**Kick-off: -48 V DC hot-plug power supply for our rack server**

Telecom operators run their server rooms from -48 V battery plants, and our server takes only mains supplies. They need a DC unit that slides into the same bay beside a twin, so that one can be changed while the other carries the load. Plan for 50,000 a year. Factory cost: 60 USD, of which at most 8 USD for metalwork, mouldings and fixings.

**Electrical**
- In: 36 to 72 V DC on two M4 ring lugs up to 9 mm wide, plus an M4 earth lug.
- Out: 12 V, 750 W, and 12 V standby, 2.5 A. At least 90% efficient at full load.
- 1,500 V DC isolation, input to output.
- Live input metal out of a finger's reach; plastics round live parts to UL 94 V-0.
- EN 55032 Class A in the server.

**Bay (fixed)**
- Case 86.4 x 38.5 mm, +-0.4, and 190.5 +-1 long. The bay is up to 1 mm wider and higher.
- Over the first 30 mm behind the front (cable end), 3 mm more is free above.
- At most 36 mm may project in front.
- Rear card edge: 64 contacts at 2.54 pitch, 83.5 wide, 11.05 out, 1.6 thick, underside 8 above the case's bottom.
- Two headed pins in the roof, 14.7 and 51.6 from the left, 182.9 behind the front; shank 3, head 8.
- A 3 mm deep recess in the right wall, 6.5 to 20 behind the front and 10 to 28 up, for locking. A catch should stand 2 to 3 proud.
- The case must be earthed to the bay before the contacts meet.

**Use**
- Freed from the bay with one hand, no tool, at most 30 N of thumb force. A screwdriver for the lugs is acceptable.
- 150 N pull on the handle, also by mistake while locked.
- At most 1.25 kg.
- Inlet air 5 to 50 °C, entering at the card edge and leaving at the front, at most 25 K warmer.

---

**What 750 W at 36 V asks for**

I aim at 92% efficiency. The lowest input voltage sets the current: 750 / (0.92 x 36) = 22.6 A, and standby takes it to nearly 24 A. The main output's loss is 750 / 0.92 - 750 = 65 W. Air at 50 °C carries about 1,100 J per cubic metre and kelvin, so an 18 K rise needs 65 / (1,100 x 18) = 3.3 l/s. The mechanical loads are the 150 N pull and the thumb.

I measure x from the left side, y from the front panel into the bay, and z up from the bottom.

**Two folded sheets make the case**

An extruded aluminium tube would guide well. It would still need end plates, and its windows, keyholes and vents would have to be machined one unit at a time. At 50,000 a year and 8 USD, two pieces from pre-galvanised steel coil in progressive dies win, because they need no later plating.

The base has the floor, right wall and front panel. The cover has the top, left wall and rear grille. With the cover off, the top, the rear and most of the left side are open for assembly.

The sheet is 1.0 mm. The skin is about 540 cm², so 1.5 mm sheet would add some 210 g. That is nearly a fifth of my 1.1 kg mass budget, and half as much steel again to pay for.

Five countersunk M3 screws close the case and lie flush, since the bay guides its outside. Four of them thread into extruded collars on the base, which give 2.1 mm of depth instead of 1.0; the fifth enters a clinch nut on the cover. On the right, a key on the cover sits in a notch in the wall, and a joggled tab beside it backs the 0.3 mm seam.

**A fan taller than the case's inside**

The inside is 36.5 mm high. A 30 mm fan would fit, but it has only 62% of the face of a 38 mm one and must spin faster for the same air. The bay leaves 3 mm free above the front, so I take a 38 x 38 x 20 fan and raise a 2 mm pad in the cover over it. The pad ends 24.2 mm behind the front. The fan gives 8 l/s in free air, against the 3.3 l/s needed.

Air enters through 5 mm square vents and larger openings for the pins' heads, about 1,170 mm² in all. A sill on the base closes most of the gap under the board. A flap folded from the insulating liner throttles the free lane beside the bridge's heat sink, to send more air through its fins.

**The converter on one board**

The main board runs on through the rear and forms the card edge itself. A separate edge board would put another joint in a 62.5 A path. Its two rear screws sit in 3.2 mm holes and locate the tongue; the other four have 3.5 mm.

A half bridge would put only half the input across the transformer and double its primary current, so I choose a full bridge. With 5:2:2 turns, 36 V gives 14.4 V, and 12 V needs 83% duty before losses. The bridge transistors are 100 V types for a 72 V bus, and the rectifiers 120 V types.

Both groups of four transistors use insulated packages, each group on its own extruded heat sink, and the two sinks are alike. One section, drilled in one jig, serves the cost aim. The control board stands upright on a row of 34 pins.

A 0.4 mm polycarbonate film lies between the board and the steel. The lowest live metal under the board, the tips of the screws that hold the terminals' tails, is 4.0 mm above it.

**A latch that is its own spring**

A moulded lever with a pivot and a coil spring takes several pieces. One leaf of 1.0 mm stainless steel does the same work. It is riveted inside the right wall, and two teeth folded from it stand 2.2 mm out through slots. Ramps on the teeth let the bay push them in.

The thumb presses a moulded paddle toward the handle. The edge of the panel's window stops the leaf after 3.8 mm. Taken as turning 28 mm behind the panel, the leaf swings 7.7 degrees and the teeth end 0.3 mm inside the wall's outer face. The paddle moves about 7 mm under the thumb.

The leaf bends in a waist 8 mm wide. I estimate 20 N at the thumb. The stress is 20 x 63 / 1.33 = 947 MPa, so the steel is formed soft and then hardened to 45 HRC.

A pull on the locked unit acts on the teeth outside the leaf's plane and turns the leaf outward, against the wall.

**The handle reaches round the fan**

The fan fills the space behind the panel from x = 4 to 42, so a screw for the handle's left leg has nowhere to end. A strap from the base's left flange comes out through a notch in the panel and takes that screw sideways. The right leg is screwed to the panel beside the fan.

The bar is 8.4 x 4.6 mm, with pockets, in PA6-GF30. On a 46 mm span its middle sees 150 x 46 / 4 = 1,725 N·mm, or about 39 MPa. The handle touches nothing live, so it need not be V-0.

**Lugs side by side**

Poles one above the other would run the upper cable across the lower lug. Side by side, 9 mm lugs between 1.8 mm barriers give an 11 mm pitch, and the block fits between fan and latch.

The block is V-0 PBT with captive square nuts. Tinned brass terminals, 8.4 x 1.2 mm, run back to screws on the main board. At the M4 hole 4.9 mm² remains, which 24 A loads to 4.9 A/mm². A clear guard snaps over both poles.

**Earth first**

Two sprung stainless fingers arch through the cover 58 mm behind the front. The bay's low roof starts 30 mm behind the front, so they meet it some 27 mm before the unit is home. The card edge mates only in the last 11 mm.

**Processes and bought parts**

- Base, cover, latch, fingers and terminals come from progressive dies. The base's sill needs a brake, and the cover a second tool for its pad and cam-pierced holes.
- Handle, paddle, block and guard are injection moulded, with draft.
- The liner is die-cut and folded warm.
- Fan, magnetics, semiconductors, standoffs, screws and rivets are bought.

**Order of assembly**

1. Rivet the base's front corner, weld in the earth nut, press in the standoffs, rivet on the latch and push on the paddle.
2. Fit LED holder, fan and the filled terminal block.
3. Lay in the liner. Slide the finished board in from the rear, over the sill and under the terminals' tails, and screw it down. Plug in the fan and snap in the LED.
4. Lower the cover with its fingers, then fit its screws and the handle.
5. Test, then fit the terminal and earth screws and the guard.

**Check against the brief**

- Case section and length: met, 86.4 x 38.5 x 190.5. The pad is 2 mm high in the free zone.
- Projection: met, 32 mm of the 36 allowed.
- Card edge, pins and recess: the nominal sizes agree; the teeth stand 2.2 mm proud. Locking isn't shown: the pins have 0.1 mm before the keyholes' ends and the teeth 0.3 mm behind the recess's edge. The tolerances must be added up, and the keyholes lengthened if need be. The 64 contacts are not drawn yet.
- Earth before contacts: met by position, 27 mm before home against 11 mm.
- Lugs: met; the cells are 9.2 mm wide, and the earth lug has its own M4 screw on the panel.
- Mass: not shown yet. The budget is 1.1 kg of the 1.25 allowed, and the pieces drawn add up to about 0.85 kg; the missing ones must be added.
- Release without a tool: works at the nominal sizes, but with the teeth only 0.3 mm inside the case's face; the tolerances are to be worked out and tested. If they take up more, the window must be wider. Thumb force: to be tested, estimated at 20 N.
- 150 N pull, free and locked: to be tested; only the bar's middle is worked out. The handle's feet, the strap, the teeth and the rivets still need their sums.
- Input range, output, standby, efficiency and isolation: to be tested.
- Air direction: met, the fan blows out at the front. Air rise: to be tested, 18 K if the fan moves 3.3 l/s through the filled case. Inlet of 5 to 50 °C: open until the parts' temperatures at 50 °C are worked out. The input copper's temperature is to be measured too.
- Finger safety: to be tested with cables on. The lugs' barrels leave below the guard and need sleeves.
- V-0: met for block, guard and liner; to be confirmed for the bought headers and the magnetics' plastics.
- Class A: to be tested. The right seam, the fan grille and the windows for block, latch, card edge, pins and earthing fingers exceed the 8 mm that I would like for holding noise in. If it fails, the seam needs more contacts and the grille smaller openings.
- Cost: not costed; the 60 and 8 USD need a priced parts list before release. Pre-galvanised steel, the one-piece latch spring, the single heat sink section and the board's own card edge serve it.

Three more weak spots remain. The capacitors, the hot-swap transistor and the standby converter are not drawn yet and must still find room on the boards. The protection needs surge and short-circuit tests. Nothing is sealed against liquids.

design.py (build123d, millimetres) builds the pieces and their assembly, and ends with product, the parts list, where each made piece names the folder of its shop programs. Its other words: bodies: what moves as one, the first standing still; joins: how the copies of a body hold; joints: a tree, each at 0 in the pose drawn; stops: copies that meet at the end of a range; cables: drawn only; order: each copy with the way it comes from, and how far; show: about six seconds of the product at work; part_of: the larger machine; limbs: a latch, tab or flap that bends as part of its piece; yearly: how many are made in a year; spec: the ratings, loads, sizes and flows of such a product; tools: tool points with their payload. Part 1 of 2:

FILE: design.py
"""Hot-plug server power supply, 750 W, -48 V DC to 12 V. x runs across, y into the bay, z up."""
from math import atan, cos, degrees, radians, sin, tan

from build123d import *


# Case; its section is the one that the common-slot bay takes
WIDTH, LENGTH, HEIGHT = 86.4, 190.5, 38.5
SHEET, BEND, RELIEF, SEAM = 1.0, 0.8, 1.1, 0.3
CORNER = SHEET + BEND
NICK = CORNER + SHEET / 2  # relief where two bends meet
WALL, ROOF = WIDTH - SHEET, HEIGHT - SHEET  # inner faces
KEY_Y, KEY_Z = (83.8, 89), 27.9
TUCK_Y, TUCK_Z = (75.2, KEY_Y[0] - RELIEF), (28.5, 35.3)  # the lip's tab that lies behind the wall
JOGGLE_Y, JOGGLE_ANGLE = 178.7, 30
FLAP_Y, FLAP_Z = 181.4, (11.3, 28)
TOP_TAB_X, SIDE_TAB_Y, TAB_LENGTH, TAB_RELIEF = (45.3, 55.9), (18.5, 27.5), 9, 1.4
LIP_Z, LIP_START = 33, SIDE_TAB_Y[1] + TAB_RELIEF
FLANGE_HEIGHT, POST_Y = 9.5, (6, 31)  # left flange of the base, and its post for the handle's ear
SILL_HEIGHT = 6.5  # closes the rear under the board
EAR_X, EAR_WIDTH = 2.4, 6.4
PAD_WIDTH, PAD_LENGTH, PAD_RISE, PAD_CORNER = 36.2, 22.2, 2, 0.6
KEYHOLE_X, KEYHOLE_Y = (14.7, 51.6), 182.9  # take the bay's headed pins
VENT, VENT_PITCH, VENT_X, VENT_COLUMNS = 5, 6.3, 6.8, 12
VENT_ROWS = 4
TOOL_HOLE, TOOL_HOLE_D = (185.7, 31.7), 2.4
FINGER_X, FINGER_Y, FINGER_WINDOW = (8.8, 71.2), 58, (5, 11)
FINGER_SHEET, FINGER_BEND, FINGER_WIDTH, FINGER_RISE = 0.2, 1.2, 4.4, 3.8

# Case screws and rivets
COLLAR, SINK_D, SINK_HOLE = 1.1, 5.5, 4.2
TOP_SCREW, SIDE_SCREW, REAR_SCREW = (49.3, 4.9), (23, 32.7), (184.9, 16.7)
LEFT_SCREWS = [(26, 20), (184, 5.5)]
PANEL_RIVETS, PANEL_RIVET = [(5.8, 31), (3.9, 6.4)], (2, 2.8)  # places; shank and head
LATCH_RIVETS, LATCH_RIVET = [(47.6, 21), (62.9, 18)], (2.5, 3.8)
RIVET_PLAY = 0.1

# Front panel
FAN_X, FAN_Z, FAN_HOLES = 23, 20.2, 30
FAN_SIZE, FAN_DEPTH = 38, 20
GRILLE, GRILLE_CORNER, SPOKE, HUB = 34.4, 9.3, 1.7, 19.6
HUB_TOP, HUB_RISE = 15, 1.5  # the hub alone is raised and the spokes stay flat
LAMP, LAMP_HOLE, EARTH = (69, 34.2), 5, (78.5, 33.6)

# Handle
HANDLE_WIDTH, HANDLE_REACH, HANDLE_BAR, HANDLE_RADIUS = 54.4, 32, 8.4, 16
HANDLE_Z, HANDLE_THICK, HANDLE_RIM, HANDLE_POCKET = 33, 4.6, 1.3, 1.3
HANDLE_SCREW, EAR_SCREW, FOOT_WALL = (50.2, 27), (-4.9, 29.6), 2.4
HANDLE_FOOT, EAR_FOOT = 24, (-9.7, -0.9)
DRAFT = 0.6

# Latch; its teeth catch the edge of the bay's side wall
LATCH_Z, LATCH_WIDTH, LATCH_SHEET, LATCH_BEND = 18.8, 16, 1.0, 1.5
LATCH_KNEE, LATCH_STEP = -11.3, 5
LATCH_SET = 2  # degrees that the free leaf stands further out
LATCH_END, LATCH_PIVOT, WAIST_Y, WAIST_WIDTH = 67.5, 28, (26, 45), 8  # the leaf bends in its waist
TONGUE_WIDTH, TONGUE_LENGTH, NUB_X, NUB_WIDTH, NUB = 6, 14.5, (-12.8, -11.2), 2.6, 0.55  # the paddle's snap
TOOTH_Y, TOOTH_PITCH, TOOTH_OUT = (6.8, 14.8), 14, 2.2
RAMP_Y, RAMP_TURN = (9.5, 12.8), 40  # the ramp runs on so far round the tooth's bend, to end inside the wall
SLOT_Y, SLOT_PITCH, SLOT_HEIGHT = (6, 16.2), 13.1, 2.7
WINDOW_X, WINDOW_HEIGHT = 80.6, 17.6
LATCH_SWING = round(degrees(atan((WALL - LATCH_SHEET - WINDOW_X) / LATCH_PIVOT)), 2)
PADDLE_Y, PADDLE_LENGTH, PADDLE_HEIGHT, PADDLE_THICK = -12.4, 18.6, 18, 3.8

# Input terminals, for M4 ring lugs up to 9 wide (DIN 46234 4-6)
BLOCK_X, BLOCK_Z, BLOCK_WIDTH, BLOCK_HEIGHT = 61, 15.7, 23.8, 14.6
POLE_PITCH, BARRIER, BARRIER_TIP, PLATFORM, BLOCK_BACK = 11, 1.8, 12, 3, 3
POLES, BARRIERS = (-POLE_PITCH / 2, POLE_PITCH / 2), (-POLE_PITCH, 0, POLE_PITCH)
BLOCK_FLANGE, BLOCK_EARS = 1.2, [(-15.6, -4.8), (8.8, 11.5)]
GUARD_SEAT, GUARD_GRIP, GUARD_WALL = 6.2, 2.5, 1.2
# The guard's barbs, two above and three below: their depth and the room that the block has for them
TOP_BARB, LOW_BARB, BARB_WIDTH, BARB_ANGLE = (0.8, (0, 2.2)), (0.6, (PLATFORM, 5.4)), 4, 50
TERMINAL_SHEET, TERMINAL_BEND, TERMINAL_WIDTH = 1.2, 1.0, 8.4
TAIL_Y, TAIL_END = 14, 4  # each tail is screwed down on the main board
NUT, NUT_HEIGHT = 7, 3.2  # square M4 nuts
WASHER, SPRING_WASHER, CAPTIVE_BORE, PLAY = 0.8, 0.9, 3.6, 0.1
TERMINAL_NECK, EARTH_NECK = WASHER + SPRING_WASHER + PLAY, WASHER + PLAY

# Main board; its tongue is the 64-position, 2.54 pitch common-slot card edge
BOARD_Z, BOARD_THICK = 8, 1.6
BOARD_TOP = BOARD_Z + BOARD_THICK
CARD_WIDTH, CARD_OUT, CARD_PITCH = 83.5, 11.05, 2.54
BOARD_X, BOARD_FRONT, FAN_NOTCH = (3.2, 82.6), 9, (44, 24)
MIDDLE_SCREWS = [(78, 85.5), (16.5, 106)]
REAR_SCREWS = [(11, 182), (78, 177)]  # in close holes, which locate the card edge
BOARD_SCREWS = [(9.5, 28.5), (78, 14)] + REAR_SCREWS + MIDDLE_SCREWS
STANDOFF, CLINCH_HOLE, CLOSE_HOLE, FREE_HOLE = 5.4, 4.2, 3.2, 3.5
TERMINAL_DROP = BLOCK_Z - BOARD_TOP
FAN_PLUG = (6.5, 56)
LINER_SHEET, LINER_BEND, LINER_Y, LINER_TOP = 0.4, 0.8, (34, 177), 37.1
BAFFLE_X, BAFFLE_Y, BAFFLE_Z = (6, 24.5), 70, 22  # turns the air from the free lane into the bridge's fins

# Power parts: places on the main board (x, y, turn) and pins (x, y, diameter)
SINKS = [(30, 56, 0), (35, 147, 180)]
SINK_LENGTH, SINK_HEIGHT, SPINE, FIN, FIN_LENGTH, FIN_PITCH = 50, 25.1, 6, 1.2, 12, 3.2
FET_Y, FET_HOLE_Z, FET_TAB, SINK_SCREW_Y = (-18, -6, 6, 18), 15.8, 2.6, (-20, 20)
FET_PINS = [(-2.8, y, 0.9) for y in (2.54, 0, -2.54)]  # gate, drain, source
TRANSFORMER, INPUT_CHOKE, OUTPUT_CHOKE = (65.5, 106, 0), (60.5, 56, 0), (69, 135, 0)
TRANSFORMER_PINS = [(x, -14, 2) for x in (-12, -8, -1, 3)] + [(x, 14, 2) for x in (-13, -9, -3, 1, 6, 9.5, 13)]
INPUT_CHOKE_PINS = [(x, y, 2) for x in (-8, 8) for y in (-5, 5)]
OUTPUT_CHOKE_PINS = [(x, y, 2) for y in (-7, 7) for x in (2.5, 6, 9.5)]
PIN_PLAY, PIN_LENGTH = 0.3, 3

# Control board; it stands on the main board, on an angled pin row of its whole length
CONTROL_AT, CONTROL_SIZE = (4.4, 88, BOARD_TOP), (87, 25)
ROW_PINS, ROW_PITCH, ROW_RISE = 34, 2.54, 4.04
ROW_Y = CONTROL_AT[1] + CONTROL_SIZE[0] / 2
ROW_X = CONTROL_AT[0] + BOARD_THICK + ROW_PITCH / 2
ROW = [(n - (ROW_PINS - 1) / 2) * ROW_PITCH for n in range(ROW_PINS)]
LAMP_PADS = (5, 21)

CUT = Mode.SUBTRACT
UP, DOWN = (Align.CENTER, Align.CENTER, Align.MIN), (Align.CENTER, Align.CENTER, Align.MAX)
PX, NX, PY, NY, PZ, NZ = (1, 0, 0), (-1, 0, 0), (0, 1, 0), (0, -1, 0), (0, 0, 1), (0, 0, -1)
FAN_SCREWS = [(FAN_X + i * FAN_HOLES / 2, FAN_Z + j * FAN_HOLES / 2) for i in (-1, 1) for j in (-1, 1)]
BLOCK_SCREWS = [(BLOCK_X + u, BLOCK_Z + v) for u, v in BLOCK_EARS]

# M3 collars of the base: foot and way
BASE_COLLARS = [
    ((*TOP_SCREW, ROOF - SHEET), NZ),
    ((WALL - SHEET, *REAR_SCREW), NX),
    ((EAR_X + SHEET, *EAR_SCREW), PX),
    ((HANDLE_SCREW[0], SHEET, HANDLE_SCREW[1]), PY),
    *[((2 * SHEET, y, z), PX) for y, z in LEFT_SCREWS],
]
# Countersinks: mouth, the way it faces, diameter, hole
BASE_SINKS = [
    ((WIDTH, *SIDE_SCREW), PX, SINK_D, SINK_HOLE),
    *[((x, 0, z), NY, SINK_D, SINK_HOLE) for x, z in BLOCK_SCREWS],
    *[((WIDTH, y, z), PX, LATCH_RIVET[1], LATCH_RIVET[0] + RIVET_PLAY) for y, z in LATCH_RIVETS],
    *[((WIDTH, y, z), PX, PANEL_RIVET[1], PANEL_RIVET[0] + RIVET_PLAY) for y, z in PANEL_RIVETS],
]
COVER_SINKS = [((*TOP_SCREW, HEIGHT), PZ), ((WIDTH, *REAR_SCREW), PX), *[((0, y, z), NX) for y, z in LEFT_SCREWS]]


def facing(at, way):
    return Location(Plane(at, z_dir=way))


def on_board(x, y, turn):
    return Location((x, y, BOARD_TOP), (0, 0, turn))


def span(middle, size):
    return middle - size / 2, middle + size / 2


def block(x, y, z, mode=Mode.ADD):
    """A box between limits."""
    with Locations((min(x), min(y), min(z))):
        Box(abs(x[1] - x[0]), abs(y[1] - y[0]), abs(z[1] - z[0]), align=Align.MIN, mode=mode)


def across(axis, at):
    """The sketch plane square to an axis: its coordinates are the other two, in the order x, y, z."""
    return {"x": Plane.YZ.offset(at), "y": Plane.XZ.offset(-at), "z": Plane.XY.offset(at)}[axis]


def push(sketch, axis, limits, mode=Mode.ADD):
    extrude(sketch, limits[1] - limits[0], dir={"x": PX, "y": PY, "z": PZ}[axis], mode=mode)


def prism(axis, limits, outline, mode=Mode.ADD):
    with BuildSketch(across(axis, limits[0])) as section:
        Polygon(*outline, align=None)
    push(section.sketch, axis, limits, mode)


def fold(axis, limits, path, t=SHEET, r=BEND):
    """Sheet whose middle follows the path, bent about the axis."""
    with BuildSketch(across(axis, limits[0])) as section:
        with BuildLine():
            FilletPolyline(*path, radius=r + t / 2)
        trace(line_width=t)
    push(section.sketch, axis, limits)


def drafted(x, y, z, mode=Mode.ADD, corner=0):
    """A box that narrows by the draft from z[0] to z[1]."""
    with BuildSketch(Plane((sum(x) / 2, sum(y) / 2, z[0]), PX, (0, 0, z[1] - z[0]))) as foot:
        Rectangle(x[1] - x[0], y[1] - y[0])
        if corner:
            fillet(foot.vertices(), corner)
    extrude(foot.sketch, abs(z[1] - z[0]), taper=DRAFT, mode=mode)


def hole(at, way, d, depth=SHEET):
    with Locations(facing(at, way)):
        Cylinder(d / 2, depth, align=DOWN, mode=CUT)


def countersink(at, way, d=SINK_D, bore=SINK_HOLE, depth=SHEET):
    hole(at, way, bore, depth)
    with Locations(facing(at, way)):
        Cone(bore / 2, d / 2, (d - bore) / 2, align=DOWN, mode=CUT)


def collar(at, way, d=3):
    with Locations(facing(at, way)):
        Cylinder((d + SHEET) / 2, COLLAR, align=UP)
        Cylinder(d / 2, 2 * COLLAR, mode=CUT)


def make_base():
    m = SHEET / 2
    step = JOGGLE_Y + (BEND + m) * tan(radians(JOGGLE_ANGLE / 2))
    low, high = span(LATCH_Z, WINDOW_HEIGHT)
    ear, pad = span(EAR_SCREW[1], EAR_WIDTH), span(FAN_X, PAD_WIDTH)
    with BuildPart() as base:
        # floor, left flange, right wall and rear sill
        fold("y", (NICK, LENGTH - NICK), [(SHEET + m, FLANGE_HEIGHT), (SHEET + m, m), (WALL + m, m), (WALL + m, LIP_Z - SEAM)])
        for x, high_end in ((SHEET, FLANGE_HEIGHT), (WALL, FLAP_Z[0])):
            block((x, x + SHEET), (LENGTH - NICK, LENGTH), (NICK, high_end))
        fold("x", (SHEET + NICK, WALL - NICK), [(LENGTH - NICK, m), (LENGTH - m, m), (LENGTH - m, SILL_HEIGHT)])
        prism("x", (WALL, WIDTH), [(0, NICK), (LIP_START - 0.6, NICK), (LIP_START - 0.6, ROOF), (0, ROOF)])
        block((WALL, WIDTH), (KEY_Y[0] - RELIEF, KEY_Y[1] + 0.3), (KEY_Z - 0.3, HEIGHT), CUT)
        for z in span(LATCH_Z, SLOT_PITCH):
            block((WALL, WIDTH), SLOT_Y, span(z, SLOT_HEIGHT), CUT)
        # rear tab, joggled to lie behind the cover's flap
        block((WALL, WIDTH), (JOGGLE_Y - m, LENGTH), (FLAP_Z[0] - RELIEF, HEIGHT), CUT)
        fold("z", FLAP_Z, [(WALL + m, JOGGLE_Y - m), (WALL + m, step), (WALL - m, step + SHEET / tan(radians(JOGGLE_ANGLE))), (WALL - m, LENGTH - 2)])
        # front panel
        fold("x", (SHEET + NICK, WALL - NICK), [(NICK, m), (m, m), (m, NICK)])
        prism("y", (0, SHEET), [
            (SHEET + SEAM, NICK), (WALL - NICK, NICK), (WALL - NICK, HEIGHT), (pad[1] + PAD_RISE, HEIGHT), (pad[1], HEIGHT + PAD_RISE),
            (pad[0], HEIGHT + PAD_RISE), (pad[0] - PAD_RISE, HEIGHT), (CORNER + SEAM, HEIGHT), (CORNER + SEAM, ear[1]), (SHEET + SEAM, ear[1])])
        block((WINDOW_X, WALL), (0, SHEET), (low, high), CUT)
        for z, (y, _) in zip([(high, ROOF - SEAM), (CORNER + RELIEF, low)], PANEL_RIVETS):
            fold("z", z, [(WALL - NICK, m), (WALL - m - 0.02, m), (WALL - m - 0.02, y + 3)])
        block((TOP_TAB_X[0] - RELIEF, TOP_TAB_X[1] + RELIEF), (0, SHEET), (ROOF - NICK, HEIGHT), CUT)
        fold("x", TOP_TAB_X, [(m, ROOF - NICK), (m, ROOF - m), (TAB_LENGTH, ROOF - m)])
        # the handle's ear: a strap from the flange's post, joggled out through a notch in the panel
        block((0, EAR_X + SHEET + RELIEF), (0, SHEET), (ear[0] - RELIEF, ear[1] + RELIEF), CUT)
        block((SHEET, 2 * SHEET), POST_Y, (FLANGE_HEIGHT, ear[1]))
        fold("z", ear, [(SHEET + m, POST_Y[0]), (SHEET + m, (EAR_X - SHEET) / tan(radians(JOGGLE_ANGLE))), (EAR_X + m, 0), (EAR_X + m, EAR_SCREW[0] - EAR_WIDTH / 2)])
        # fan grille
        with BuildSketch(Plane.XZ) as grille:
            with Locations((FAN_X, FAN_Z)):
                Rectangle(GRILLE, GRILLE)
                chamfer(grille.vertices(), GRILLE_CORNER)
                Circle(HUB / 2, mode=CUT)
                with PolarLocations(0, 4, angular_range=180):
                    Rectangle(2 * GRILLE, SPOKE, mode=CUT)
            fillet(grille.vertices(), m)
        extrude(amount=-SHEET, mode=CUT)
        for y, mode in ((0, Mode.ADD), (SHEET, CUT)):
            with Locations(facing((FAN_X, y, FAN_Z), NY)):
                Cone(HUB_TOP / 2 + HUB_RISE, HUB_TOP / 2, HUB_RISE, align=UP, mode=mode)
        # openings and threads
        block(span(BLOCK_X, BLOCK_WIDTH + 0.5), (0, SHEET), span(BLOCK_Z, BLOCK_HEIGHT + 0.5), CUT)
        hole((LAMP[0], 0, LAMP[1]), NY, LAMP_HOLE)
        for x, z in FAN_SCREWS + [EARTH]:
            hole((x, 0, z), NY, 4.3)
        for x, y in BOARD_SCREWS:
            hole((x, y, 0), NZ, STANDOFF)
        for y, z in PANEL_RIVETS:
            hole((WALL, y, z), PX, PANEL_RIVET[0] + RIVET_PLAY)
        for sink in BASE_SINKS:
            countersink(*sink)
        for thread in BASE_COLLARS:
            collar(*thread)
    return base.part


def fan_pad(z):
    """The raised pad over the fan, open to the front."""
    with BuildPart() as pad:
        with BuildSketch(Plane.XY.offset(z)):
            with Locations((FAN_X, 0)):
                RectangleRounded(PAD_WIDTH + 2 * PAD_RISE, 2 * (PAD_LENGTH + PAD_RISE), PAD_RISE + PAD_CORNER)
        extrude(amount=PAD_RISE, taper=45)
    return pad.part


def rear_vents():
    """Openings of the rear grille, as limits in x and z; the top row runs through the bend."""
    columns, top = [VENT_X + n * VENT_PITCH for n in range(VENT_COLUMNS)], HEIGHT - VENT - 0.7
    vents = [(span(x, VENT), span(top + VENT / 2 - n * VENT_PITCH, VENT)) for x in columns for n in range(1, VENT_ROWS)]
    vents += [(span(x, VENT), (top, HEIGHT)) for x in columns if all(abs(x - k) > 9 for k in KEYHOLE_X)]
    return vents + [(span(x, 9), (top, HEIGHT)) for x in KEYHOLE_X]  # for the pins' heads


def keyhole(x):
    half = [(3, LENGTH), (3, LENGTH - CORNER), (1.7, KEYHOLE_Y + 2.6), (1.7, KEYHOLE_Y + 1.6), (3.7, KEYHOLE_Y + 1.6), (4.7, KEYHOLE_Y + 0.7), (4.7, KEYHOLE_Y - 0.7), (3.7, KEYHOLE_Y - 1.6)]
    return [(x + u, y) for u, y in half[::-1]] + [(x - u, y) for u, y in half]


def make_cover(pierced=True):
    m, front, rear = SHEET / 2, SHEET + SEAM, LENGTH - NICK
    step = TUCK_Z[1] - m
    with BuildPart() as cover:
        # left wall, top and right lip
        fold("y", (front, rear), [(m, SEAM), (m, ROOF + m), (WALL + m, ROOF + m), (WALL + m, LIP_Z)])
        add(fan_pad(HEIGHT))
        add(fan_pad(ROOF), mode=CUT)
        block((0, WIDTH), (-LENGTH, front), (0, 2 * HEIGHT), CUT)
        block((0, SHEET), (0, LENGTH), (SEAM, HEIGHT - NICK))
        block((WALL, WIDTH), (JOGGLE_Y, LENGTH), (FLAP_Z[1] + RELIEF, HEIGHT - NICK))
        # the key lies in the wall's notch; the tab beside it is joggled to back the wall and close the seam
        block((WALL, WIDTH), KEY_Y, (KEY_Z, LIP_Z))
        block((WALL, WIDTH), (TUCK_Y[0] - RELIEF, KEY_Y[0]), (LIP_Z, TUCK_Z[1]), CUT)
        fold("y", TUCK_Y, [(WALL + m, TUCK_Z[1]), (WALL + m, step), (WALL - m, step - SHEET / tan(radians(JOGGLE_ANGLE))), (WALL - m, TUCK_Z[0])])
        # front right: a flat edge on the wall, then a tab inside it
        block((WALL - NICK, WIDTH), (0, LIP_START), (0, HEIGHT), CUT)
        block((WALL - NICK, WIDTH), (front, SIDE_TAB_Y[0] - TAB_RELIEF), (ROOF, HEIGHT))
        fold("y", SIDE_TAB_Y, [(WALL - 2 * CORNER, ROOF + m), (WALL - m, ROOF + m), (WALL - m, ROOF - TAB_LENGTH - m)])
        # rear grille and its flap
        fold("x", (NICK, WIDTH - NICK), [(rear, ROOF + m), (LENGTH - m, ROOF + m), (LENGTH - m, FLAP_Z[0])])
        fold("z", FLAP_Z, [(WALL - CORNER, LENGTH - m), (WALL + m, LENGTH - m), (WALL + m, FLAP_Y)])
        if not pierced:
            return cover.part
        hole((WIDTH, *TOOL_HOLE), PX, TOOL_HOLE_D)
        hole((WALL, *SIDE_SCREW), PX, CLINCH_HOLE)
        with BuildSketch(across("y", LENGTH)):
            for x, z in rear_vents():
                with Locations((x[0], z[0])):
                    Rectangle(x[1] - x[0], z[1] - z[0], align=Align.MIN)
        extrude(amount=CORNER, mode=CUT)
        for x in KEYHOLE_X:
            prism("z", (ROOF - 1, HEIGHT), keyhole(x), CUT)
        for x in FINGER_X:
            block(span(x, FINGER_WINDOW[0]), span(FINGER_Y, FINGER_WINDOW[1]), (ROOF, HEIGHT), CUT)
        for sink in COVER_SINKS:
            countersink(*sink)
    return cover.part


def make_earthing_finger():
    """A leaf welded at its tail, drawn free; the bay's roof presses the arch down, and the toe dips through a window in the liner."""
    m = FINGER_SHEET / 2
    with BuildPart() as finger:
        path = [(-16, -m), (-4.9, -m), (-0.8, FINGER_RISE), (4.2, -m), (6.3, -m)]
        fold("x", span(0, FINGER_WIDTH), path, FINGER_SHEET, FINGER_BEND)
    return finger.part

def make_latch_spring():
    t, r = LATCH_SHEET, LATCH_BEND
    m, slit, tip = t / 2, 1.2 * t, SHEET + TOOTH_OUT
    root, knee, inner = TOOTH_PITCH / 2 - m - r - m, LATCH_KNEE + m, -m - LATCH_STEP
    fork = inner + r + t
    with BuildPart() as latch:
        fold("z", span(0, LATCH_WIDTH), [(-m, LATCH_END), (-m, knee), (fork, knee)], t, r)
        fold("z", span(0, TONGUE_WIDTH), [(fork, knee), (inner, knee), (inner, PADDLE_Y - TONGUE_LENGTH)], t, r)
        for s in (-1, 1):
            fold("z", sorted((s * (TONGUE_WIDTH / 2 + slit), s * LATCH_WIDTH / 2)), [(fork, knee), (inner, knee), (inner, -6.5)], t, r)
            block((-t, 0), (TOOTH_Y[0] - slit, TOOTH_Y[1] + slit), (s * root, s * LATCH_WIDTH), CUT)
            fold("y", TOOTH_Y, [(-m, s * root), (-m, s * TOOTH_PITCH / 2), (tip, s * TOOTH_PITCH / 2)], t, r)
            for y, turn in ((RAMP_Y[1], 0), (TOOTH_Y[1], radians(RAMP_TURN))):  # the ramp's nose, square to the sheet
                with BuildSketch(across("y", y)):
                    with Locations((r, s * (root + m))):
                        Polygon(*[(u, s * v) for u, v in [(-k * sin(turn), k * cos(turn)) for k in (r - m, r + t + m)] + [(t, r + 2 * t), (t, r - m)]][::s], align=None)
            loft(ruled=True, mode=CUT)
        prism("z", span(0, LATCH_WIDTH), [(tip, RAMP_Y[0]), (r, RAMP_Y[1]), (r, TOOTH_Y[1]), (tip, TOOTH_Y[1])], CUT)  # lead-in ramps
        with BuildSketch(Plane.YZ):
            with Locations([(sum(WAIST_Y) / 2, s * LATCH_WIDTH / 2) for s in (-1, 1)]):
                SlotOverall(WAIST_Y[1] - WAIST_Y[0], LATCH_WIDTH - WAIST_WIDTH)
        extrude(amount=-t, mode=CUT)
        block(span(inner, t), (PADDLE_Y + NUB_X[0] - 2 * PLAY, PADDLE_Y + NUB_X[1] + 2 * PLAY), span(0, NUB_WIDTH + 0.6), CUT)  # for the paddle's nub
        for y, z in LATCH_RIVETS:
            hole((0, y, z - LATCH_Z), PX, LATCH_RIVET[0] + RIVET_PLAY, t)
    return latch.part


def make_paddle():
    h, slot = PADDLE_THICK / 2, (LATCH_SHEET + PLAY) / 2
    with BuildPart() as paddle:
        for z in (-h, h):
            drafted(span(0, 2 * PADDLE_LENGTH), span(0, PADDLE_HEIGHT), (0, z), corner=1.8)
        fillet(paddle.edges().group_by(Axis.Z)[0] + paddle.edges().group_by(Axis.Z)[-1], 1.1)
        split(bisect_by=Plane.YZ, keep=Keep.BOTTOM)
        # thumb stop: a lens that sweeps up from the face
        with BuildPart():
            with BuildSketch(Plane.YZ):
                with BuildLine():
                    ThreePointArc((-7.8, h - 0.2), (0, h + 2.2), (7.8, h - 0.2))
                    Line((7.8, h - 0.2), (-7.8, h - 0.2))
                make_face()
            extrude(amount=-3.2)
            with Locations(Location((-3.4, 0, h + 2.4), (90, 0, 0))):
                Cylinder(2.4, PADDLE_HEIGHT, mode=CUT)
        with Locations((-9.6, 0, h)):
            with GridLocations(1.6, 2, 9, 7):
                Cylinder(0.5, 0.8, mode=CUT)
        drafted((-5, -2.8), span(0, 5.2), (-h, -h - 1.1), corner=0.8)
        # the back is cored, and cut away where it would meet the terminal guard; an arm in it snaps into the tongue
        drafted((2 - PADDLE_LENGTH, NUB_X[0] + PLAY), span(0, PADDLE_HEIGHT - 4), (-h, slot), CUT, 1)
        block((-2.8, 0), (-PADDLE_HEIGHT, 5.4), (-h, -slot), CUT)
        block((NUB_X[0], 0), span(0, TONGUE_WIDTH + 3 * PLAY), (-slot, slot), CUT)
        block((NUB_X[0], -5), span(0, NUB_WIDTH + 2), (-h, -slot), CUT)
        prism("y", span(0, NUB_WIDTH), [(-5, -slot - 1.2), (-5, -slot), (NUB_X[1], -slot), (NUB_X[0] + 0.5, NUB - slot), (NUB_X[0], NUB - slot), (NUB_X[0], -slot - 1.2)])
    return paddle.part


def make_handle():
    h, w, foot = HANDLE_THICK / 2, HANDLE_BAR / 2, HANDLE_FOOT - HANDLE_Z
    lean, right, bend_y = h * tan(radians(DRAFT)), (HANDLE_WIDTH - HANDLE_BAR, HANDLE_WIDTH), HANDLE_RADIUS - HANDLE_REACH
    with BuildPart() as handle:
        with BuildLine():
            FilletPolyline((HANDLE_WIDTH - w, 0), (HANDLE_WIDTH - w, w - HANDLE_REACH), (w, w - HANDLE_REACH), (w, EAR_FOOT[0]), radius=HANDLE_RADIUS - w)
        with BuildSketch(Plane.XZ) as bar:
            with Locations((HANDLE_WIDTH - w, 0)):
                Polygon((w, 0), (w - lean, h), (lean - w, h), (-w, 0), (lean - w, -h), (w - lean, -h), align=None)
            fillet(bar.vertices().filter_by(lambda v: abs(v.Y) > 1), 0.6)
        sweep()
        # right foot: a back plate between two gussets
        with BuildPart():
            drafted(right, (bend_y, 0), (0, foot))
            prism("x", right, [(bend_y, 0), (-14, -h), (-5, foot), (bend_y, foot)], CUT)
        drafted(span(HANDLE_SCREW[0], HANDLE_BAR - 2 * HANDLE_RIM + 0.2), (bend_y + 1.4, -FOOT_WALL), (foot, HANDLE_POCKET - h), CUT)
        hole((HANDLE_SCREW[0], 0, HANDLE_SCREW[1] - HANDLE_Z), PY, 3.3, FOOT_WALL + 0.2)
        # left foot: a plate outside the base's ear, a ledge over it and a shoulder in front
        for z in (HEIGHT - HANDLE_Z, -7.6):
            drafted((0, EAR_X), EAR_FOOT, (0, z))
        drafted((0, 4.4), EAR_FOOT, (0, h))
        for z in (h, -4.6):
            drafted((0, HANDLE_BAR), (EAR_FOOT[0] - 0.3, EAR_FOOT[0] + 1.4), (0, z))
        countersink((0, EAR_SCREW[0], EAR_SCREW[1] - HANDLE_Z), NX)
        hole((0, EAR_SCREW[0], EAR_SCREW[1] - HANDLE_Z), NX, 3.3, EAR_X)
        # pockets between ribs, on both faces
        with BuildSketch(mode=Mode.PRIVATE) as pockets:
            for edge, mode in ((HANDLE_RIM, Mode.ADD), (HANDLE_BAR - HANDLE_RIM, CUT)):
                with Locations((HANDLE_WIDTH / 2, 0)):
                    RectangleRounded(HANDLE_WIDTH - 2 * edge, 2 * (HANDLE_REACH - edge), HANDLE_RADIUS - edge, mode=mode)
            Polygon((0, -12), (2 * w, -12), (2 * w, -2.5), (HANDLE_WIDTH, -2.5), (HANDLE_WIDTH, HANDLE_REACH), (0, HANDLE_REACH), align=None, mode=CUT)
            with Locations((HANDLE_WIDTH / 2, -HANDLE_REACH)):
                with GridLocations(9.3, 0, 3, 1):
                    Rectangle(HANDLE_RIM, 2 * HANDLE_BAR, mode=CUT)
            for x, y, turn in ((HANDLE_RADIUS, bend_y, 225), (HANDLE_WIDTH - HANDLE_RADIUS, bend_y, 315), (HANDLE_WIDTH - HANDLE_RADIUS, bend_y + 0.8, 0)):
                with Locations(Location((x, y), turn)):
                    Rectangle(HANDLE_RADIUS, HANDLE_RIM, align=(Align.MIN, Align.CENTER), mode=CUT)
        for z in (h - HANDLE_POCKET, -h):
            push(Pos(0, 0, z) * pockets.sketch, "z", (0, HANDLE_POCKET), CUT)
    return handle.part


def make_terminal_block():
    """z points out of the panel's face."""
    cell, top, seat = POLE_PITCH - BARRIER, BLOCK_HEIGHT, GUARD_SEAT - PLAY
    with BuildPart() as body:
        drafted(span(0, BLOCK_WIDTH), span(0, BLOCK_HEIGHT), (-SHEET, BARRIER_TIP))
        block(span(0, BLOCK_WIDTH), (seat, top), (BARRIER_TIP - GUARD_GRIP - 0.2, BARRIER_TIP), CUT)
        block(span(0, BLOCK_WIDTH), (-seat, -top), (PLATFORM, BARRIER_TIP), CUT)
        block(span(0, BLOCK_WIDTH), (LOW_BARB[0] - seat + PLAY, -top), LOW_BARB[1], CUT)
        # flange and screw bosses behind the panel
        with BuildSketch(Plane.XY.offset(-SHEET)):
            RectangleRounded(BLOCK_WIDTH + 2 * BLOCK_FLANGE, BLOCK_HEIGHT + 2 * BLOCK_FLANGE, 1)
        extrude(amount=SHEET - BLOCK_BACK)
        with Locations([(x, y, -SHEET) for x, y in BLOCK_EARS]):
            Cone(3.1, 3.2, 7, align=DOWN)
        block(span(BLOCK_EARS[1][0], 6), (BLOCK_HEIGHT / 2, BLOCK_EARS[1][1]), (-SHEET, -BLOCK_BACK))
        block((BLOCK_EARS[0][0], -BLOCK_WIDTH / 2), span(BLOCK_EARS[0][1], 6), (-SHEET, -BLOCK_BACK))
        for x, y in BLOCK_EARS:
            hole((x, y, -SHEET), PZ, 2.5, 7)
        for x in POLES:
            drafted(span(x, cell + 0.2), span(0, 2 * top), (BARRIER_TIP, PLATFORM), CUT)
            block(span(x, cell), (seat, top), (0, PLATFORM), CUT)
            block(span(x, BARB_WIDTH + 1), (seat - TOP_BARB[0] - PLAY, top), TOP_BARB[1], CUT)
            # the nut's pocket, with a way through for the screw's tip
            block(span(x, NUT + 3 * PLAY), span(0, NUT + 3 * PLAY), (PLATFORM - NUT_HEIGHT - PLAY, PLATFORM), CUT)
            hole((x, 0, 0), PZ, 4.6, BLOCK_BACK)
            # slot for the terminal's tail, eased for its bend
            low, lip = span(TERMINAL_SHEET / 2 - TERMINAL_DROP, TERMINAL_SHEET + 2 * PLAY)
            slot = [(low, -BLOCK_BACK), (lip, -BLOCK_BACK), (lip, PLATFORM - 0.6), (lip + 0.6, PLATFORM), (low, PLATFORM)]
            prism("x", span(x, TERMINAL_WIDTH + 3 * PLAY), slot, CUT)
    return body.part


def barb(depth, room, side):
    """Outline in y and z, from the root of its holding face to the tip of its arm."""
    crest = room[1] - depth / tan(radians(BARB_ANGLE))
    return [(side * y, z) for y, z in [(GUARD_SEAT, room[1]), (GUARD_SEAT - depth, crest), (GUARD_SEAT - depth, crest - 0.2), (GUARD_SEAT, room[0] + 2 * PLAY)]]


def make_terminal_guard():
    """z points out of the panel's face."""
    top, face = GUARD_SEAT + GUARD_WALL, BARRIER_TIP + GUARD_WALL
    grip = (BARRIER_TIP, BARRIER_TIP - GUARD_GRIP)
    with BuildPart() as guard:
        with BuildSketch(Plane.XY.offset(BARRIER_TIP)):
            RectangleRounded(BLOCK_WIDTH, 2 * top, 0.6)
            with Locations([(x, -top - 2.8) for x in POLES]):
                Circle(4.7, mode=CUT)  # arches for the cables
        extrude(amount=GUARD_WALL)
        block(span(0, BLOCK_WIDTH - 1.2), (GUARD_SEAT, top), grip)
        for x in (0.8 - POLE_PITCH, 0, POLE_PITCH - 0.8):
            block(span(x, 2.2), (top, top + 0.5), (face, grip[1]))
        # wide arms shroud the poles from above, narrow ones lie under the barriers; all end in barbs
        for places, width, hook, side in ((POLES, 8.8, TOP_BARB, 1), (BARRIERS, BARRIER - 0.2, LOW_BARB, -1)):
            tip = barb(*hook, side)[-1]
            for x in places:
                with BuildPart():
                    prism("x", span(x, width), [(side * GUARD_SEAT, BARRIER_TIP), tip, (side * (top - 0.15), tip[1]), (side * top, BARRIER_TIP)])
                    prism("x", span(x, min(width, BARB_WIDTH)), barb(*hook, side))
                    drafted(span(x, width), span(0, 4 * top), (BARRIER_TIP, 0), Mode.INTERSECT)
    return guard.part


def make_terminal(staked=True):
    """The screw's axis is z, and z = 0 lies on the block's platform."""
    t, m, back, bolt = TERMINAL_SHEET, TERMINAL_SHEET / 2, -PLATFORM - BLOCK_BACK, -PLATFORM - TAIL_Y
    with BuildPart() as terminal:
        fold("x", span(0, TERMINAL_WIDTH), [(TERMINAL_WIDTH / 2, m), (m - TERMINAL_DROP, m), (m - TERMINAL_DROP, bolt - TAIL_END)], t, TERMINAL_BEND)
        hole((0, 0, 0), NZ, 4.3, t)
        hole((0, -TERMINAL_DROP, bolt), NY, FREE_HOLE, t)
        if staked:  # a lug is ploughed up against the block's back
            block(span(0, 5), (-TERMINAL_DROP - 0.6, -TERMINAL_DROP), (back - 0.7, back))
            block(span(0, 5), (-TERMINAL_DROP, 0.35 - TERMINAL_DROP), (back - 1.9, back - 0.7), CUT)
    return terminal.part


def make_liner():
    """Insulating film round the electronics."""
    m = LINER_SHEET / 2
    left, right, floor, top = 2 * SHEET + SEAM + m, BOARD_X[1] + 0.6, SHEET + m, LINER_TOP - m
    x, dip = (left + 1, right - 1), (FINGER_Y - 14, BAFFLE_Y + 2)
    with BuildPart() as liner:
        fold("y", LINER_Y, [(right, top - 1), (right, floor), (left, floor), (left, top), (right - 0.5, top)], LINER_SHEET, LINER_BEND)
        front = [(x[0], FAN_NOTCH[1] - 1.5), (FAN_NOTCH[0], FAN_NOTCH[1] - 1.5), (FAN_NOTCH[0], BLOCK_BACK), (x[1], BLOCK_BACK)]
        prism("z", (SHEET, SHEET + LINER_SHEET), front + [(x[1], LENGTH - NICK), (x[0], LENGTH - NICK)])
        for at in BOARD_SCREWS:
            hole((*at, SHEET), NZ, STANDOFF + 0.6)
        for at in MIDDLE_SCREWS:
            hole((*at, LINER_TOP), PZ, 6.5)  # for the screwdriver
        # windows under the earthing fingers; the left one gives the baffle
        for window in ((BAFFLE_X[0] - 1.5, BAFFLE_X[1] + 1.5), span(FINGER_X[1], FINGER_WIDTH + 2.6)):
            block(window, dip, span(top, LINER_SHEET), CUT)
        fold("x", BAFFLE_X, [(dip[1], top), (BAFFLE_Y, top), (BAFFLE_Y, BAFFLE_Z)], LINER_SHEET, LINER_BEND)
    return liner.part


def make_heat_sink():
    """The transistors lie on the face x = 0."""
    gap = 3.4
    fins = [FET_HOLE_Z + s * ((gap + FIN) / 2 + n * FIN_PITCH) for s, count in ((-1, 4), (1, 3)) for n in range(count)]
    with BuildPart() as sink:
        with BuildSketch(Plane.XZ) as section:
            Rectangle(SPINE, SINK_HEIGHT, align=Align.MIN)
            with Locations([(SPINE, z) for z in fins]):
                Rectangle(FIN_LENGTH, FIN, align=(Align.MIN, Align.CENTER))
            fillet(section.vertices(), 0.4)
        extrude(amount=SINK_LENGTH / 2, both=True)
        for y in FET_Y:
            hole((0, y, FET_HOLE_Z), NX, 3, SPINE)
        for y in SINK_SCREW_Y:
            hole((SPINE / 2, y, 0), NZ, 3, 6)
            hole((SPINE / 2, y, 0), NZ, 2.5, 8)
    return sink.part


FETS = [on_board(*sink) * Pos(0, y) for sink in SINKS for y in FET_Y]
SINK_SCREWS = [(on_board(*sink) * Pos(SPINE / 2, y)).position for sink in SINKS for y in SINK_SCREW_Y]
MAGNETICS = [(on_board(*TRANSFORMER), TRANSFORMER_PINS), (on_board(*INPUT_CHOKE), INPUT_CHOKE_PINS), (on_board(*OUTPUT_CHOKE), OUTPUT_CHOKE_PINS)]
TAILS = [(BLOCK_X + x, TAIL_Y) for x in POLES]
CARD_X = span(WIDTH / 2, CARD_WIDTH)
BOARD_OUTLINE = [
    (BOARD_X[0], FAN_NOTCH[1]), FAN_NOTCH, (FAN_NOTCH[0], BOARD_FRONT), (BOARD_X[1], BOARD_FRONT), (BOARD_X[1], LENGTH + 0.5), (CARD_X[1], LENGTH + 2),
    (CARD_X[1], LENGTH + CARD_OUT - 1), (CARD_X[1] - 1, LENGTH + CARD_OUT), (CARD_X[0] + 1, LENGTH + CARD_OUT), (CARD_X[0], LENGTH + CARD_OUT - 1),
    (CARD_X[0], LENGTH + 2), (BOARD_X[0], LENGTH + 0.5)]


def make_main_board():
    with BuildPart() as board:
        with BuildSketch():
            Polygon(*BOARD_OUTLINE, align=None)
            for at in BOARD_SCREWS + [(p.X, p.Y) for p in SINK_SCREWS]:
                with Locations(at):
                    Circle((CLOSE_HOLE if at in REAR_SCREWS else FREE_HOLE) / 2, mode=CUT)
            with Locations(TAILS):
                Circle(CLINCH_HOLE / 2, mode=CUT)
            with Locations([(ROW_X, ROW_Y + y) for y in ROW]):
                Circle(0.5, mode=CUT)
            for place, pins in MAGNETICS + [(fet, FET_PINS) for fet in FETS]:
                with Locations([tuple((place * Pos(x, y)).position)[:2] for x, y, _ in pins]):
                    Circle((pins[0][2] + PIN_PLAY) / 2, mode=CUT)
        extrude(amount=BOARD_THICK)
    return board.part


CONTROL_ROW = [(CONTROL_SIZE[0] / 2 + y, ROW_RISE) for y in ROW]


def make_control_board():
    with BuildPart() as board:
        with BuildSketch():
            Rectangle(*CONTROL_SIZE, align=Align.MIN)
            with Locations(CONTROL_ROW + [(x, LAMP_PADS[1]) for x in span(LAMP_PADS[0], ROW_PITCH)]):
                Circle(0.5, mode=CUT)
        extrude(amount=BOARD_THICK)
    return board.part


# Bought parts


def leads(pins, top):
    for x, y, d in pins:
        with Locations((x, y, -PIN_LENGTH)):
            Cylinder(d / 2, PIN_LENGTH + top, align=UP)


def make_mosfet():
    """TO-220 with an insulated tab, its back on x = 0."""
    with BuildPart() as fet:
        block((-FET_TAB, 0), span(0, 10.2), (3.2, FET_HOLE_Z + 3.3))
        block((-4.7, 0), span(0, 10.2), (3.2, FET_HOLE_Z - 3.4))
        hole((0, 0, FET_HOLE_Z), PX, 3.2, FET_TAB)
        leads(FET_PINS, 3.2)
        for x, y, _ in FET_PINS:
            block(span(x, 0.6), span(y, 1.5), (0, 3.2))
    return fet.part


def make_transformer_core():
    with BuildPart() as core:
        block(span(0, 32), span(0, 22), (2, 22.5))  # PQ32/20
        with Locations((0, 0, 12.25)):
            Cylinder(13.7, 11.5, mode=CUT)
            Cylinder(6.7, 11.5)
    return core.part


def make_transformer_winding():
    with BuildPart() as winding:
        with Locations((0, 0, 12.25)):
            Cylinder(13.2, 11.5)
            Cylinder(6.7, 11.5, mode=CUT)
        for s in (-1, 1):
            block(span(0, 30), (s * 11.1, s * 16), (0, 7.5))  # the header's pin rails
        leads(TRANSFORMER_PINS, 0)
    return winding.part


def toroid(outer, inner, thick, turns, wire, pins):
    """A wound ring that stands on a header, its axis along y."""
    with BuildPart() as choke:
        with BuildPart(mode=Mode.PRIVATE) as turn:
            with BuildSketch(Plane.XY):
                with Locations(((outer + inner) / 4, 0)):
                    RectangleRounded((outer - inner) / 2, thick, wire)
            extrude(amount=wire / 2, both=True)
        with Locations(Location((0, 0, outer / 2 + 1), (90, 0, 0))):
            Cylinder(outer / 2 - wire * 0.7, thick - 1.4 * wire)
            Cylinder(inner / 2 + wire * 0.7, thick, mode=CUT)
        for n in range(turns):
            add(Location((0, 0, outer / 2 + 1), (0, 90 + 360 * n / turns, 0)) * turn.part)
        block(span(0, outer - 2), span(0, thick + 1), (0, 1.6))
        leads(pins, 0)
    return choke.part


def make_input_choke():
    return toroid(22, 8, 13, 10, 2, INPUT_CHOKE_PINS)


def make_output_choke():
    return toroid(24, 9, 17, 12, 2, OUTPUT_CHOKE_PINS)


def make_pin_row():
    with BuildPart() as row:
        block(span(0, ROW_PITCH), span(0, ROW_PINS * ROW_PITCH), (0, ROW_PITCH))
        for y in ROW:
            block(span(0, 0.64), span(y, 0.64), (-PIN_LENGTH, ROW_RISE + 0.32))
            block((-ROW_PITCH / 2 - 2.6, 0), span(y, 0.64), span(ROW_RISE, 0.64))
    return row.part


def make_fan_frame():
    """Air leaves toward -z."""
    with BuildPart() as frame:
        with BuildSketch():
            RectangleRounded(FAN_SIZE, FAN_SIZE, 3.5)
        extrude(amount=FAN_DEPTH)
        chamfer(frame.edges().group_by(Axis.Z)[0], 0.7)
        Cylinder(17.8, FAN_DEPTH, align=UP, mode=CUT)
        Cylinder(10, 3, align=UP)
        with PolarLocations(13.7, 7, 10):
            with Locations(Rot(0, 0, 20)):
                Box(10, 1, 3, align=UP)
        with GridLocations(FAN_HOLES, FAN_HOLES, 2, 2):
            Cylinder(1.6, FAN_DEPTH, align=UP, mode=CUT)
    return frame.part


def make_fan_rotor():
    with BuildPart() as blade:
        for r, lean in ((9, 50), (18, 34)):
            with BuildSketch(Plane((r, 0, 13), (0, cos(radians(lean)), sin(radians(lean))), PX)):
                Rectangle(11 / sin(radians(lean)), 0.9)
        loft()
        Cylinder(17.3, FAN_DEPTH, align=UP, mode=Mode.INTERSECT)
    with BuildPart() as rotor:
        with Locations((0, 0, 3.4)):
            Cylinder(10, FAN_DEPTH - 4, align=UP)
        fillet(rotor.edges().group_by(Axis.Z)[-1], 1.5)
        with PolarLocations(0, 5):
            add(blade.part)
    return rotor.part

def make_lamp_holder():
    """Four legs snap behind the panel and round the LED's flange."""
    r = LAMP_HOLE / 2 - 0.05
    with BuildPart() as holder:
        with BuildSketch(Plane.XZ):
            Polygon((1.55, 1.2), (2.7, 1.2), (3.2, 0.7), (3.2, 0), (r, 0), (r, -SHEET), (r + 0.4, -SHEET), (r, -2.6), (r, -5),
                    (1.9, -5), (1.55, -4.2), (1.55, -4), (1.95, -4), (1.95, -3), (1.55, -3), align=None)
        revolve(axis=Axis.Z)
        with PolarLocations(0, 2, angular_range=180):
            Box(2 * LAMP_HOLE, 1, 5, align=DOWN, mode=CUT)
    return holder.part


def make_lamp():
    with BuildPart() as lamp:
        Cylinder(1.5, 5.2, align=UP)
        fillet(lamp.edges().sort_by(Axis.Z)[-1], 1.45)
        Cylinder(1.9, 1, align=UP)
        with GridLocations(2.5, 0, 2, 1):
            Box(0.5, 0.5, 4, align=DOWN)
    return lamp.part


def screw(d, length, head, height=0, neck=0):
    """Cross-recessed; a pan head of the height, or with none an undercut countersunk head. Captive washers turn on the neck."""
    with BuildPart() as bolt:
        if height:
            Cylinder(head / 2, height, align=UP)
            fillet(bolt.edges().sort_by(Axis.Z)[-1], 0.6 * height)
        else:
            Cone(head / 2 - 0.3 * d, head / 2, 0.3 * d, align=DOWN)
        Cylinder(d / 2, length, align=DOWN)
        chamfer(bolt.edges().sort_by(Axis.Z)[0], d / 10)
        if neck:
            Cylinder(d / 2, neck, align=DOWN, mode=CUT)
            Cylinder(CAPTIVE_BORE / 2 - PLAY, neck, align=DOWN)
        with BuildSketch(Plane((0, 0, height), PX, NY), Plane((0, 0, height), PY, PX)):
            Polygon((-d / 2, 0), (-d / 8, -d / 2), (d / 8, -d / 2), (d / 2, 0), align=None)
        extrude(amount=d / 9, both=True, mode=CUT)
    return bolt.part


def make_tail_screw():
    """With its conical washer pressed flat."""
    with BuildPart() as bolt:
        Cylinder(3.5, 0.6, align=UP)
        add(Pos(0, 0, 0.6) * screw(3, 6, 5.5, 2))
    return bolt.part


def rivet(shank, head):
    """Countersunk and tubular, as set through two sheets."""
    with BuildPart() as tube:
        Cone(shank / 2, head / 2, (head - shank) / 2, align=DOWN)
        Cylinder(shank / 2, 2 * SHEET, align=DOWN)
        with Locations((0, 0, -2 * SHEET)):
            Cylinder(0.75 * shank, 0.5, align=DOWN)
            Cylinder(0.3 * shank, 1.6, mode=CUT)
    return tube.part


def make_toothed_washer():
    with BuildPart() as washer:
        with BuildSketch():
            Circle(4.6)
            with PolarLocations(4.6, 10):
                Circle(0.7, mode=CUT)
            Circle(CAPTIVE_BORE / 2, mode=CUT)
        extrude(amount=WASHER)
    return washer.part


def make_square_washer():
    with BuildPart() as washer:
        with BuildSketch():
            RectangleRounded(8.2, 8.2, 1)
            Circle(CAPTIVE_BORE / 2, mode=CUT)
        extrude(amount=WASHER)
    return washer.part


def make_spring_washer():
    with BuildPart() as washer:
        Cylinder(3.8, SPRING_WASHER, align=UP)
        Hole(CAPTIVE_BORE / 2)
        with Locations(Location((3.8, 0, SPRING_WASHER / 2), (30, 0, 0))):
            Box(5, 0.3, 4 * SPRING_WASHER, mode=CUT)
    return washer.part


def square_nut(height):
    with BuildPart() as nut:
        Box(NUT, NUT, height, align=DOWN)
        Hole(2)
    return nut.part


def make_standoff():
    with BuildPart() as standoff:
        Cylinder(STANDOFF / 2, BOARD_Z, align=UP)
        Hole(1.5)
    return standoff.part


def make_clinch_nut():
    with BuildPart() as nut:
        Cylinder(3.15, 1.5, align=UP)
        Cylinder(CLINCH_HOLE / 2, 0.9, align=DOWN)
        Hole(1.5)
    return nut.part


def panel(x, z, out=0):
    """A place on the front panel, with z pointing out of it."""
    return Location(Plane.XZ.shift_origin((x, 0, z)).offset(out))


if __name__ == "__main__":
    case_screw, pan_screw, terminal_screw = screw(3, 4, SINK_D), screw(3, 6, 5.5, 2), screw(4, 8, 7, 2.6, TERMINAL_NECK)
    tail_screw, clinch_nut = make_tail_screw(), make_clinch_nut()
    fet_screw, block_screw, fan_screw = screw(3, 8, 5.5, 2), screw(3, 8, SINK_D), screw(4, 10, 6.8, 1.4)
    finger, terminal, sink, mosfet = make_earthing_finger(), make_terminal(), make_heat_sink(), make_mosfet()
    standoff, square_washer, spring_washer, nut = make_standoff(), make_square_washer(), make_spring_washer(), square_nut(NUT_HEIGHT)
    latch_rivet, panel_rivet = rivet(*LATCH_RIVET), rivet(*PANEL_RIVET)
    fan = Location((FAN_X, SHEET, FAN_Z), (-90, 0, 0))
    paddle = Location(Plane((WALL - LATCH_SHEET / 2 - LATCH_STEP, PADDLE_Y, LATCH_Z), PY, PX))
    poles = [panel(BLOCK_X + x, BLOCK_Z, PLATFORM) for x in POLES]
    assembly = Compound(children=[
        Location() * make_base(),  # Base-1
        Location() * make_cover(),  # Cover-1
        *[Pos(x, FINGER_Y, ROOF) * finger for x in FINGER_X],  # Earthing finger
        Pos(WALL, 0, LATCH_Z) * make_latch_spring(),  # Latch spring-1
        paddle * make_paddle(),  # Paddle-1
        Pos(0, 0, HANDLE_Z) * make_handle(),  # Handle-1
        panel(BLOCK_X, BLOCK_Z) * make_terminal_block(),  # Terminal block-1
        panel(BLOCK_X, BLOCK_Z) * make_terminal_guard(),  # Terminal guard-1
        *[at * terminal for at in poles],  # Terminal
        Location() * make_liner(),  # Liner-1
        Pos(0, 0, BOARD_Z) * make_main_board(),  # Main board-1
        Location(Plane(CONTROL_AT, PY, PX)) * make_control_board(),  # Control board-1
        Pos(ROW_X, ROW_Y, BOARD_TOP) * make_pin_row(),  # Pin row-1
        *[on_board(*at) * sink for at in SINKS],  # Heat sink
        *[at * mosfet for at in FETS[:4]],  # Bridge MOSFET
        *[at * mosfet for at in FETS[4:]],  # Rectifier MOSFET
        on_board(*TRANSFORMER) * make_transformer_core(),  # Transformer core-1
        on_board(*TRANSFORMER) * make_transformer_winding(),  # Transformer winding-1
        on_board(*INPUT_CHOKE) * make_input_choke(),  # Input choke-1
        on_board(*OUTPUT_CHOKE) * make_output_choke(),  # Output choke-1
        fan * make_fan_frame(),  # Fan frame-1
        fan * make_fan_rotor(),  # Fan rotor-1
        panel(*LAMP) * make_lamp_holder(),  # LED holder-1
        panel(*LAMP, -4) * make_lamp(),  # LED-1
        *[Pos(*at) * standoff for at in BOARD_SCREWS],  # Standoff
        facing((WALL - SHEET, *SIDE_SCREW), NX) * clinch_nut,  # Clinch nut-1
        *[facing((*at, BOARD_Z), NZ) * clinch_nut for at in TAILS],  # Board nut
        *[Pos(*at, BOARD_TOP + TERMINAL_SHEET) * tail_screw for at in TAILS],  # Tail screw
        *[facing((WIDTH, *at), PX) * latch_rivet for at in LATCH_RIVETS],  # Latch rivet
        *[facing((WIDTH, *at), PX) * panel_rivet for at in PANEL_RIVETS],  # Panel rivet
        *[facing(*at) * case_screw for at in COVER_SINKS + [((WIDTH, *SIDE_SCREW), PX)]],  # Case screw
        facing((0, *EAR_SCREW), NX) * screw(3, 6, SINK_D),  # Ear screw-1
        panel(*HANDLE_SCREW, FOOT_WALL) * pan_screw,  # Handle screw-1
        *[panel(*at) * block_screw for at in BLOCK_SCREWS],  # Block screw
        *[panel(*at) * fan_screw for at in FAN_SCREWS],  # Fan screw
        *[Pos(*at, BOARD_TOP) * pan_screw for at in BOARD_SCREWS],  # Board screw
        *[facing((p.X, p.Y, BOARD_Z), NZ) * pan_screw for p in SINK_SCREWS],  # Sink screw
        *[at * facing((-FET_TAB, 0, FET_HOLE_Z), NX) * fet_screw for at in FETS],  # Transistor screw
        *[at * nut for at in poles],  # Terminal nut
        *[at * Pos(0, 0, TERMINAL_SHEET) * square_washer for at in poles],  # Square washer
        *[at * Pos(0, 0, TERMINAL_SHEET + WASHER) * spring_washer for at in poles],  # Spring washer
        *[at * Pos(0, 0, TERMINAL_SHEET + WASHER + SPRING_WASHER) * terminal_screw for at in poles],  # Terminal screw
        panel(*EARTH, -SHEET) * square_nut(3.5),  # Earth nut-1
        panel(*EARTH) * make_toothed_washer(),  # Toothed washer-1
        panel(*EARTH, WASHER) * screw(4, 8, 7, 2.6, EARTH_NECK),  # Earth screw-1
    ])


def made(folder, material, finish, **more):
    return {"folder": folder, "material": material, "finish": finish, **more}


def bought(name, material, finish, grams, **more):
    return {"bought": name, "material": material, "finish": finish, "grams": grams, **more}


def bought_screw(name, d, pitch, length, grams, start=0):
    return bought(name, "steel", "zinc steel", grams, threads=[{"male": True, "d": d, "pitch": pitch, "from": [0, 0, -start], "to": [0, 0, -length]}])


def bought_nut(name, finish, d, pitch, end, grams, start=0):
    return bought(name, "steel", finish, grams, threads=[{"male": False, "d": d, "pitch": pitch, "from": [0, 0, start], "to": [0, 0, end]}])


def copies(name, count, first=1):
    return [f"{name}-{n}" for n in range(first, first + count)]


def put(names, way, travel):
    return {"put": [names] if isinstance(names, str) else names, "from": way, "travel": travel}


def lead(d, finish, *points):
    return {"d": d, "finish": finish, "through": [["case", at, way] for at, way in points]}


FAN = "axial fan 38 x 38 x 20, 12 V 7 W, 17 CFM 380 Pa, 4-wire PWM, ball bearings, outlet edges chamfered 0.7"
MAIN_TRANSFORMER = "ferrite power transformer PQ32/20 on a header, 5:2:2 turns, gapped to 20 uH, 5 W loss at 800 W and 140 kHz, 1500 V insulation"
M3_PAN = bought_screw("pan head screw M3 x 6, cross recess, JIS B 1111, with locking patch", 3, 0.5, 6, 0.6)
TERMINAL_SET = "terminal screw M4 x 8, cross recess, with captive spring and square washers"
EARTH_SET = "earth screw M4 x 8, cross recess, with captive external tooth washer"
CONTROL_FACE = CONTROL_AT[0] + BOARD_THICK

product = {
    "name": "Hot-plug server power supply, 750 W, -48 V DC",
    "yearly": 50000,
    "part_of": "rack server",
    "pieces": {
        "Base": made("base", "galvanised steel DX51D", "zinc steel"),
        "Cover": made("cover", "galvanised steel DX51D", "zinc steel"),
        "Earthing finger": made("earthing_finger", "stainless spring steel 301", "stainless steel", flexible=True),
        "Latch spring": made("latch_spring", "stainless steel 420", "stainless steel"),
        "Paddle": made("paddle", "PC-ABS V0", "#6e2f47 plastic"),
        "Handle": made("handle", "PA6-GF30", "black plastic"),
        "Terminal block": made("terminal_block", "PBT-GF30 V0", "black plastic"),
        "Terminal guard": made("terminal_guard", "PC V0", "clear"),
